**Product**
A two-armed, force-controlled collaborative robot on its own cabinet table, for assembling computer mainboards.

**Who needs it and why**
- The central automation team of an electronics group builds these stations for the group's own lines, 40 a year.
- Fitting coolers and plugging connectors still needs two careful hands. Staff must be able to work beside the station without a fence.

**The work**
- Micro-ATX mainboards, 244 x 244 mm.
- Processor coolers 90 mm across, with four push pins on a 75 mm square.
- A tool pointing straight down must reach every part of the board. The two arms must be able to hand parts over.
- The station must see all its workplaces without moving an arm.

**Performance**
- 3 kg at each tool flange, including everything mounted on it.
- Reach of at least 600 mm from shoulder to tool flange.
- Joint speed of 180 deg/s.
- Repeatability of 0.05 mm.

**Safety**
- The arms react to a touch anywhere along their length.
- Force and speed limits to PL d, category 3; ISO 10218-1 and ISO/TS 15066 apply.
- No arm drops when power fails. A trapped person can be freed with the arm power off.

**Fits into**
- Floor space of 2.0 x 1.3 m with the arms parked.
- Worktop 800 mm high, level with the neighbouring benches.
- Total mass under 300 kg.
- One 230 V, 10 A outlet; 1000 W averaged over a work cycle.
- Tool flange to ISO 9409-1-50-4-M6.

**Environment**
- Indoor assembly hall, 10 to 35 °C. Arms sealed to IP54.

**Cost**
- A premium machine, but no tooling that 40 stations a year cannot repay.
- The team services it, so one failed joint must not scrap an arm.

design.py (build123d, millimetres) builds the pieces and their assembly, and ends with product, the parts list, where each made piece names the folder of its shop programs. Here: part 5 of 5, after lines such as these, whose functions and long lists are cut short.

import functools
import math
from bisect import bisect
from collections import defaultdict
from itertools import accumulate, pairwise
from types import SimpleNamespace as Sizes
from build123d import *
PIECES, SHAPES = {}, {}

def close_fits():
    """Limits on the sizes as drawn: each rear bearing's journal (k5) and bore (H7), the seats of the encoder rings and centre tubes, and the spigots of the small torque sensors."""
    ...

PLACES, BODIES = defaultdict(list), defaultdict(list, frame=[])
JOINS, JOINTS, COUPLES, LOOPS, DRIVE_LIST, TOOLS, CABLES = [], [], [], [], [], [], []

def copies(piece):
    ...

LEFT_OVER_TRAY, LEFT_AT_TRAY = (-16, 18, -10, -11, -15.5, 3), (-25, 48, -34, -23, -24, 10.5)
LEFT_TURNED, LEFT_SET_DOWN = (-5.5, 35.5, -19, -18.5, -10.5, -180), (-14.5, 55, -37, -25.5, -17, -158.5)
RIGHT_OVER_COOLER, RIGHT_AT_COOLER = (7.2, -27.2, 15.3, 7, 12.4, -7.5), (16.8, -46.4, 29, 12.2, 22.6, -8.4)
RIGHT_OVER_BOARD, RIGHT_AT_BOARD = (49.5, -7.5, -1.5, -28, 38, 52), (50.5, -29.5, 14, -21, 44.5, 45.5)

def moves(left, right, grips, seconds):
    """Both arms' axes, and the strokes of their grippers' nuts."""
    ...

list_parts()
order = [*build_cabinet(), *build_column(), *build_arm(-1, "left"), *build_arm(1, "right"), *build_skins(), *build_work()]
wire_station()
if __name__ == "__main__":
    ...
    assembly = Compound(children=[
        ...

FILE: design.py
        *copies("Rotor shaft 17"),  # Rotor shaft 17
        *copies("Output flange 17"),  # Output flange 17
        *copies("Centre tube 17"),  # Centre tube 17
        *copies("Torque sensor 17"),  # Torque sensor 17
        *copies("Reducer housing 14"),  # Reducer housing 14
        *copies("Reducer output bearing 14"),  # Reducer output bearing 14
        *copies("Wave generator 14"),  # Wave generator 14
        *copies("Motor stator 14"),  # Motor stator 14
        *copies("Motor rotor 14"),  # Motor rotor 14
        *copies("Strain gauge bridge 14"),  # Strain gauge bridge 14
        *copies("Face seal 14"),  # Face seal 14
        *copies("Motor housing 14"),  # Motor housing 14
        *copies("Rotor shaft 14"),  # Rotor shaft 14
        *copies("Output flange 14"),  # Output flange 14
        *copies("Centre tube 14"),  # Centre tube 14
        *copies("Torque sensor 14"),  # Torque sensor 14
        *copies("Bearing inner ring small"),  # Bearing inner ring small
        *copies("Bearing outer ring small"),  # Bearing outer ring small
        *copies("Wave spring small"),  # Wave spring small
        *copies("Cable bush small"),  # Cable bush small
        *copies("Brake body small"),  # Brake body small
        *copies("Brake disc small"),  # Brake disc small
        *copies("Motor encoder ring small"),  # Motor encoder ring small
        *copies("Output encoder ring small"),  # Output encoder ring small
        *copies("Encoder read board small"),  # Encoder read board small
        *copies("Tube guide small"),  # Tube guide small
        *copies("Bearing inner ring large"),  # Bearing inner ring large
        *copies("Bearing outer ring large"),  # Bearing outer ring large
        *copies("Wave spring large"),  # Wave spring large
        *copies("Cable bush large"),  # Cable bush large
        *copies("Brake body large"),  # Brake body large
        *copies("Brake disc large"),  # Brake disc large
        *copies("Motor encoder ring large"),  # Motor encoder ring large
        *copies("Output encoder ring large"),  # Output encoder ring large
        *copies("Encoder read board large"),  # Encoder read board large
        *copies("Tube guide large"),  # Tube guide large
        *copies("Standoff"),  # Standoff
        *copies("Drive board"),  # Drive board
        *copies("Heat bridge"),  # Heat bridge
        *copies("Heat pad"),  # Heat pad
        *copies("Board grommet"),  # Board grommet
        *copies("Arm base"),  # Arm base
        *copies("Base plate"),  # Base plate
        *copies("Base socket"),  # Base socket
        *copies("Base socket nut"),  # Base socket nut
        *copies("Reset button"),  # Reset button
        *copies("Start button"),  # Start button
        *copies("Mode switch"),  # Mode switch
        *copies("Brake release key"),  # Brake release key
        *copies("Axis selector"),  # Axis selector
        *copies("Guard socket"),  # Guard socket
        *copies("Network socket"),  # Network socket
        *copies("USB socket"),  # USB socket
        *copies("Pendant socket"),  # Pendant socket
        *copies("Control nut"),  # Control nut
        *copies("Base plug"),  # Base plug
        *copies("Shoulder housing"),  # Shoulder housing
        *copies("Shoulder cover"),  # Shoulder cover
        *copies("Shoulder gasket"),  # Shoulder gasket
        *copies("Upper arm housing"),  # Upper arm housing
        *copies("Upper arm cover"),  # Upper arm cover
        *copies("Upper arm gasket"),  # Upper arm gasket
        *copies("Elbow housing"),  # Elbow housing
        *copies("Elbow cover"),  # Elbow cover
        *copies("Elbow gasket"),  # Elbow gasket
        *copies("Forearm housing"),  # Forearm housing
        *copies("Forearm cover"),  # Forearm cover
        *copies("Forearm gasket"),  # Forearm gasket
        *copies("Wrist housing"),  # Wrist housing
        *copies("Wrist cover"),  # Wrist cover
        *copies("Wrist gasket"),  # Wrist gasket
        *copies("Blue ring"),  # Blue ring
        *copies("Wrist cap"),  # Wrist cap
        *copies("Cap gasket"),  # Cap gasket
        *copies("Status lamp"),  # Status lamp
        *copies("Tool ring"),  # Tool ring
        *copies("Tool flange"),  # Tool flange
        *copies("Guiding button"),  # Guiding button
        *copies("Tool socket"),  # Tool socket
        *copies("Gripper case"),  # Gripper case
        *copies("Gripper cheek"),  # Gripper cheek
        *copies("Gripper motor"),  # Gripper motor
        *copies("Gripper lead screw"),  # Gripper lead screw
        *copies("Gripper nut"),  # Gripper nut
        *copies("Gripper inner link"),  # Gripper inner link
        *copies("Gripper outer link"),  # Gripper outer link
        *copies("Gripper finger"),  # Gripper finger
        *copies("Gripper pin head"),  # Gripper pin head
        *copies("Gripper plug"),  # Gripper plug
        *copies("Lead coupling"),  # Lead coupling
        *copies("Lead coupling nut"),  # Lead coupling nut
        *copies("Spare lead plug"),  # Spare lead plug
        *copies("Fingertip"),  # Fingertip
        *copies("Gripper adapter"),  # Gripper adapter
        *copies("Camera bracket"),  # Camera bracket
        *copies("Camera washer"),  # Camera washer
        *copies("Camera block"),  # Camera block
        *copies("Wrist camera"),  # Wrist camera
        *copies("Wrist camera plug"),  # Wrist camera plug
        *copies("Base strap"),  # Base strap
        *copies("Upper arm strap left"),  # Upper arm strap left
        *copies("Upper arm strap right"),  # Upper arm strap right
        *copies("Forearm strap left"),  # Forearm strap left
        *copies("Forearm strap right"),  # Forearm strap right
        *copies("Tool strap"),  # Tool strap
        *copies("Column"),  # Column
        *copies("Grommet 18"),  # Grommet 18
        *copies("Grommet 24"),  # Grommet 24
        *copies("Spine"),  # Spine
        *copies("Scanner plate"),  # Scanner plate
        *copies("Head camera"),  # Head camera
        *copies("Head camera lens"),  # Head camera lens
        *copies("Face panel"),  # Face panel
        *copies("Neck shell left"),  # Neck shell left
        *copies("Head shell left"),  # Head shell left
        *copies("Neck shell right"),  # Neck shell right
        *copies("Head shell right"),  # Head shell right
        *copies("Top cross rail"),  # Top cross rail
        *copies("Top long rail"),  # Top long rail
        *copies("Post"),  # Post
        *copies("Low long rail"),  # Low long rail
        *copies("Low cross rail"),  # Low cross rail
        *copies("Floor rail"),  # Floor rail
        *copies("Foot tie"),  # Foot tie
        *copies("Brace"),  # Brace
        *copies("Strut"),  # Strut
        *copies("Foot plate"),  # Foot plate
        *copies("Rail cap"),  # Rail cap
        *copies("Column seat"),  # Column seat
        *copies("Levelling foot"),  # Levelling foot
        *copies("Rivet nut M5"),  # Rivet nut M5
        *copies("Rivet nut M6"),  # Rivet nut M6
        *copies("Lock nut"),  # Lock nut
        *copies("Earth nut"),  # Earth nut
        *copies("Earth lock washer"),  # Earth lock washer
        *copies("Earth lug"),  # Earth lug
        *copies("Nest washer"),  # Nest washer
        *copies("Deck"),  # Deck
        *copies("Table grommet"),  # Table grommet
        *copies("Deck grommet"),  # Deck grommet
        *copies("Table top"),  # Table top
        *copies("Rim"),  # Rim
        *copies("Inlay ring"),  # Inlay ring
        *copies("Light band"),  # Light band
        *copies("Band washer"),  # Band washer
        *copies("Skin rib"),  # Skin rib
        *copies("Front skin"),  # Front skin
        *copies("Rear skin"),  # Rear skin
        *copies("Floor"),  # Floor
        *copies("Hatch"),  # Hatch
        *copies("Clinch nut"),  # Clinch nut
        *copies("Electrical panel"),  # Electrical panel
        *copies("Arm power supply"),  # Arm power supply
        *copies("Control power supply"),  # Control power supply
        *copies("Mains breaker"),  # Mains breaker
        *copies("Fuse block"),  # Fuse block
        *copies("Arm controller"),  # Arm controller
        *copies("Vision computer"),  # Vision computer
        *copies("Safety relay"),  # Safety relay
        *copies("Safety controller"),  # Safety controller
        *copies("Tool supply"),  # Tool supply
        *copies("Tool link"),  # Tool link
        *copies("Contactor"),  # Contactor
        *copies("Braking chopper"),  # Braking chopper
        *copies("Backup supply"),  # Backup supply

        *copies("Fan"),  # Fan
        *copies("Mains inlet"),  # Mains inlet
        *copies("Inlet boot"),  # Inlet boot
        *copies("Light bar"),  # Light bar
        *copies("Emergency stop base"),  # Emergency stop base
        *copies("Emergency stop lid"),  # Emergency stop lid
        *copies("Emergency stop collar"),  # Emergency stop collar
        *copies("Emergency stop button"),  # Emergency stop button
        *copies("Tray"),  # Tray
        *copies("Tray block"),  # Tray block
        *copies("Cooler nest"),  # Cooler nest
        *copies("Mainboard nest"),  # Mainboard nest
        *copies("Cooler sink"),  # Cooler sink
        *copies("Cooler top"),  # Cooler top
        *copies("Cooler push pin"),  # Cooler push pin
        *copies("Mainboard"),  # Mainboard
        *copies("Mainboard port block"),  # Mainboard port block
        *copies("Mainboard video port"),  # Mainboard video port
        *copies("Mainboard power socket"),  # Mainboard power socket
        *copies("Mainboard disk socket"),  # Mainboard disk socket
        *copies("Mainboard slot"),  # Mainboard slot
        *copies("Mainboard card slot"),  # Mainboard card slot
        *copies("Mainboard processor socket"),  # Mainboard processor socket
        *copies("Mainboard capacitor"),  # Mainboard capacitor
        *copies("Mainboard audio port"),  # Mainboard audio port
        *copies("Mainboard choke"),  # Mainboard choke
        *copies("Mainboard header"),  # Mainboard header
        *copies("Sensor box"),  # Sensor box
        *copies("Cable mount"),  # Cable mount
        *copies("Cable tie"),  # Cable tie
        *copies("Screwdriver"),  # Screwdriver
    ])
    wide, holding = (0, 0), (8.4, 0.4)
    product = {
        "name": "Dual-arm collaborative robot assembly station",
        "yearly": 40,
        "pieces": PIECES, "bodies": BODIES, "joins": JOINS, "joints": JOINTS, "couples": COUPLES, "loops": LOOPS, "tolerances": close_fits(),
        # Rated is the lesser of the reducer's largest average torque and what the motor gives through it at 65 %; peak is the reducer's repeated peak.
        # The axes have no hard stops: the controllers keep them in range, and the arms off each other, the column, the head and the table.
        # The safety controller holds the ranges, and the arms' clearances from each other and the column, as two-channel limits.
        "drives": DRIVE_LIST, "tools": TOOLS, "order": order,
        # Mains, 230 V 10 A: inlet with switch, fuse, filter and boot -> breaker -> three supplies (3 x 1.5 mm2); from the breaker's earth terminals one wire each
        #   to frame, deck, electrical panel, floor, hatch and both skins. Column, head and arms carry extra-low voltage only.
        # 48 V 21 A, one supply an arm -> two contactors in series -> braking chopper -> arm controller (slow 15 A fuse) -> base plug (28 A, 2.5 mm2) -> bus -> drive
        #   boards 1 to 6 in a chain. The bus is a red and a black ribbon of 4 x 0.5 mm2 on four contacts of 5 A each: 20 A lasting. It takes 2 A on average, and
        #   17 A while axes 1 to 3 all give rated torque at full speed; the controller holds it to 15 A lasting and 20 A for a move.
        # 24 V brake rail, 2 A fuse an arm -> safety relay -> arm controller -> the bus's grey ribbon, with the CAN FD pair -> six brakes (1.3 A) and nothing else. Each
        #   board reads the rail. Board 6 ends the pair with its 120 ohm.
        # Tool port, one an arm: safety relay -> tool supply (24 V, isolated, limited to 0.7 A), and tool link (RS485, isolated) -> terminals of the arm controller -> four
        #   cores of their own in the grey ribbon, which the boards only pass on -> tool socket (0.6 A).
        # Each drive board, all by keyed plugs: its motor by two cores and two contacts a phase (size 20: 6.4 A rated, 10.5 A peak; the shunts read 14 A), its brake by a
        #   red and a blue lead (0.2 A), both absolute encoders and the winding's thermistor by the white one (5 V, an SSI port each), both bridges of its torque sensor by
        #   the yellow one (3.3 V, four cores each); board 6 also switches the status lamp (5 V, ground, signal) and reads the guiding button.
        # A cartridge is wired on the bench: its leads are drawn through the centre tube, get their plugs there, and stay in it. These flat plugs pass end-on through the
        #   open bore of the next link's sensor (16 or 21). After the hub screws, and by the same way, the yellow lead goes into the socket on the hub and the slit bush
        #   round the leads. The bus is plugged under the covers, at boards 2, 3, 5 and 6; the in-line plugs in base, elbow and tool ring are drawn as cable
        # 24 V 14.6 A, control supply -> fuse block -> both controllers (1 A each), both brake rails, both tool supplies (0.7 A each), vision computer (2.7 A), safety relay and
        #   controller, fan (0.2 A) and light bars; from the vision computer's ports head camera (1 A), part sensors, tool link, the rear skin's start button, network, USB
        #   and pendant sockets, and by the white sleeves the wrist cameras (5 V, USB) and the grippers' RS485.
        # Both arm controllers and the release key (2 A) have three fuses of their own, behind the backup supply. The brake rails do not, so the brakes close when the mains fails.
        #   The backup supply needs a timer, set to end its output 15 minutes after the mains goes, so that switching the station off does not empty the battery.
        # Force and speed are limited in two channels. On each board the controller has one bridge and the motor's encoder, and the monitor the other bridge and the output
        #   encoder; either shuts the gates and drops the brake. Both report over the CAN pair to the safety controller, which compares them and works out the tool's
        #   force and speed. It also takes a scanner or light curtain, in two channels, by the guard socket.
        # Both stop buttons in series, mode switch, the pendant's enabling switch and the safety controller, two channels each -> safety relay -> both controllers at once (ramp down, brakes
        #   on); after 0.5 s each channel opens its contactor of each arm (48 V off), and the relay cuts the brake rails, the tool supplies and the grippers' 24 V (1.5 A peak
        #   each; their screws lock and keep the work). The reset button on the rear skin is accepted only while all four mirror contacts show open contactors.
        # Freeing an arm with the 48 V off: the release key feeds that arm's brake rail past the relay, which only wakes its boards. The one brake that the axis selector names
        #   opens while the guiding button on that arm's tool ring is held, so a hand is at the arm. Its board shorts the windings, which lets the axis sink at about
        #   5 deg/s, and the monitor drops the brake above 10.
        "cables": CABLES,
        "show": [moves(LEFT_OVER_TRAY, RIGHT_OVER_COOLER, wide, 0.7), moves(LEFT_AT_TRAY, RIGHT_AT_COOLER, wide, 0.6), moves(LEFT_AT_TRAY, RIGHT_AT_COOLER, holding, 0.6),
                 moves(LEFT_OVER_TRAY, RIGHT_OVER_COOLER, holding, 0.6), moves(LEFT_TURNED, RIGHT_OVER_BOARD, holding, 1.3), moves(LEFT_SET_DOWN, RIGHT_AT_BOARD, holding, 0.6),
                 moves(LEFT_SET_DOWN, RIGHT_AT_BOARD, wide, 0.6), moves(LEFT_TURNED, RIGHT_OVER_BOARD, wide, 0.5), moves([0] * 6, [0] * 6, wide, 1.2)],
        "spec": {"grams": 240000, "volts": 230, "watts": 1000},
    }
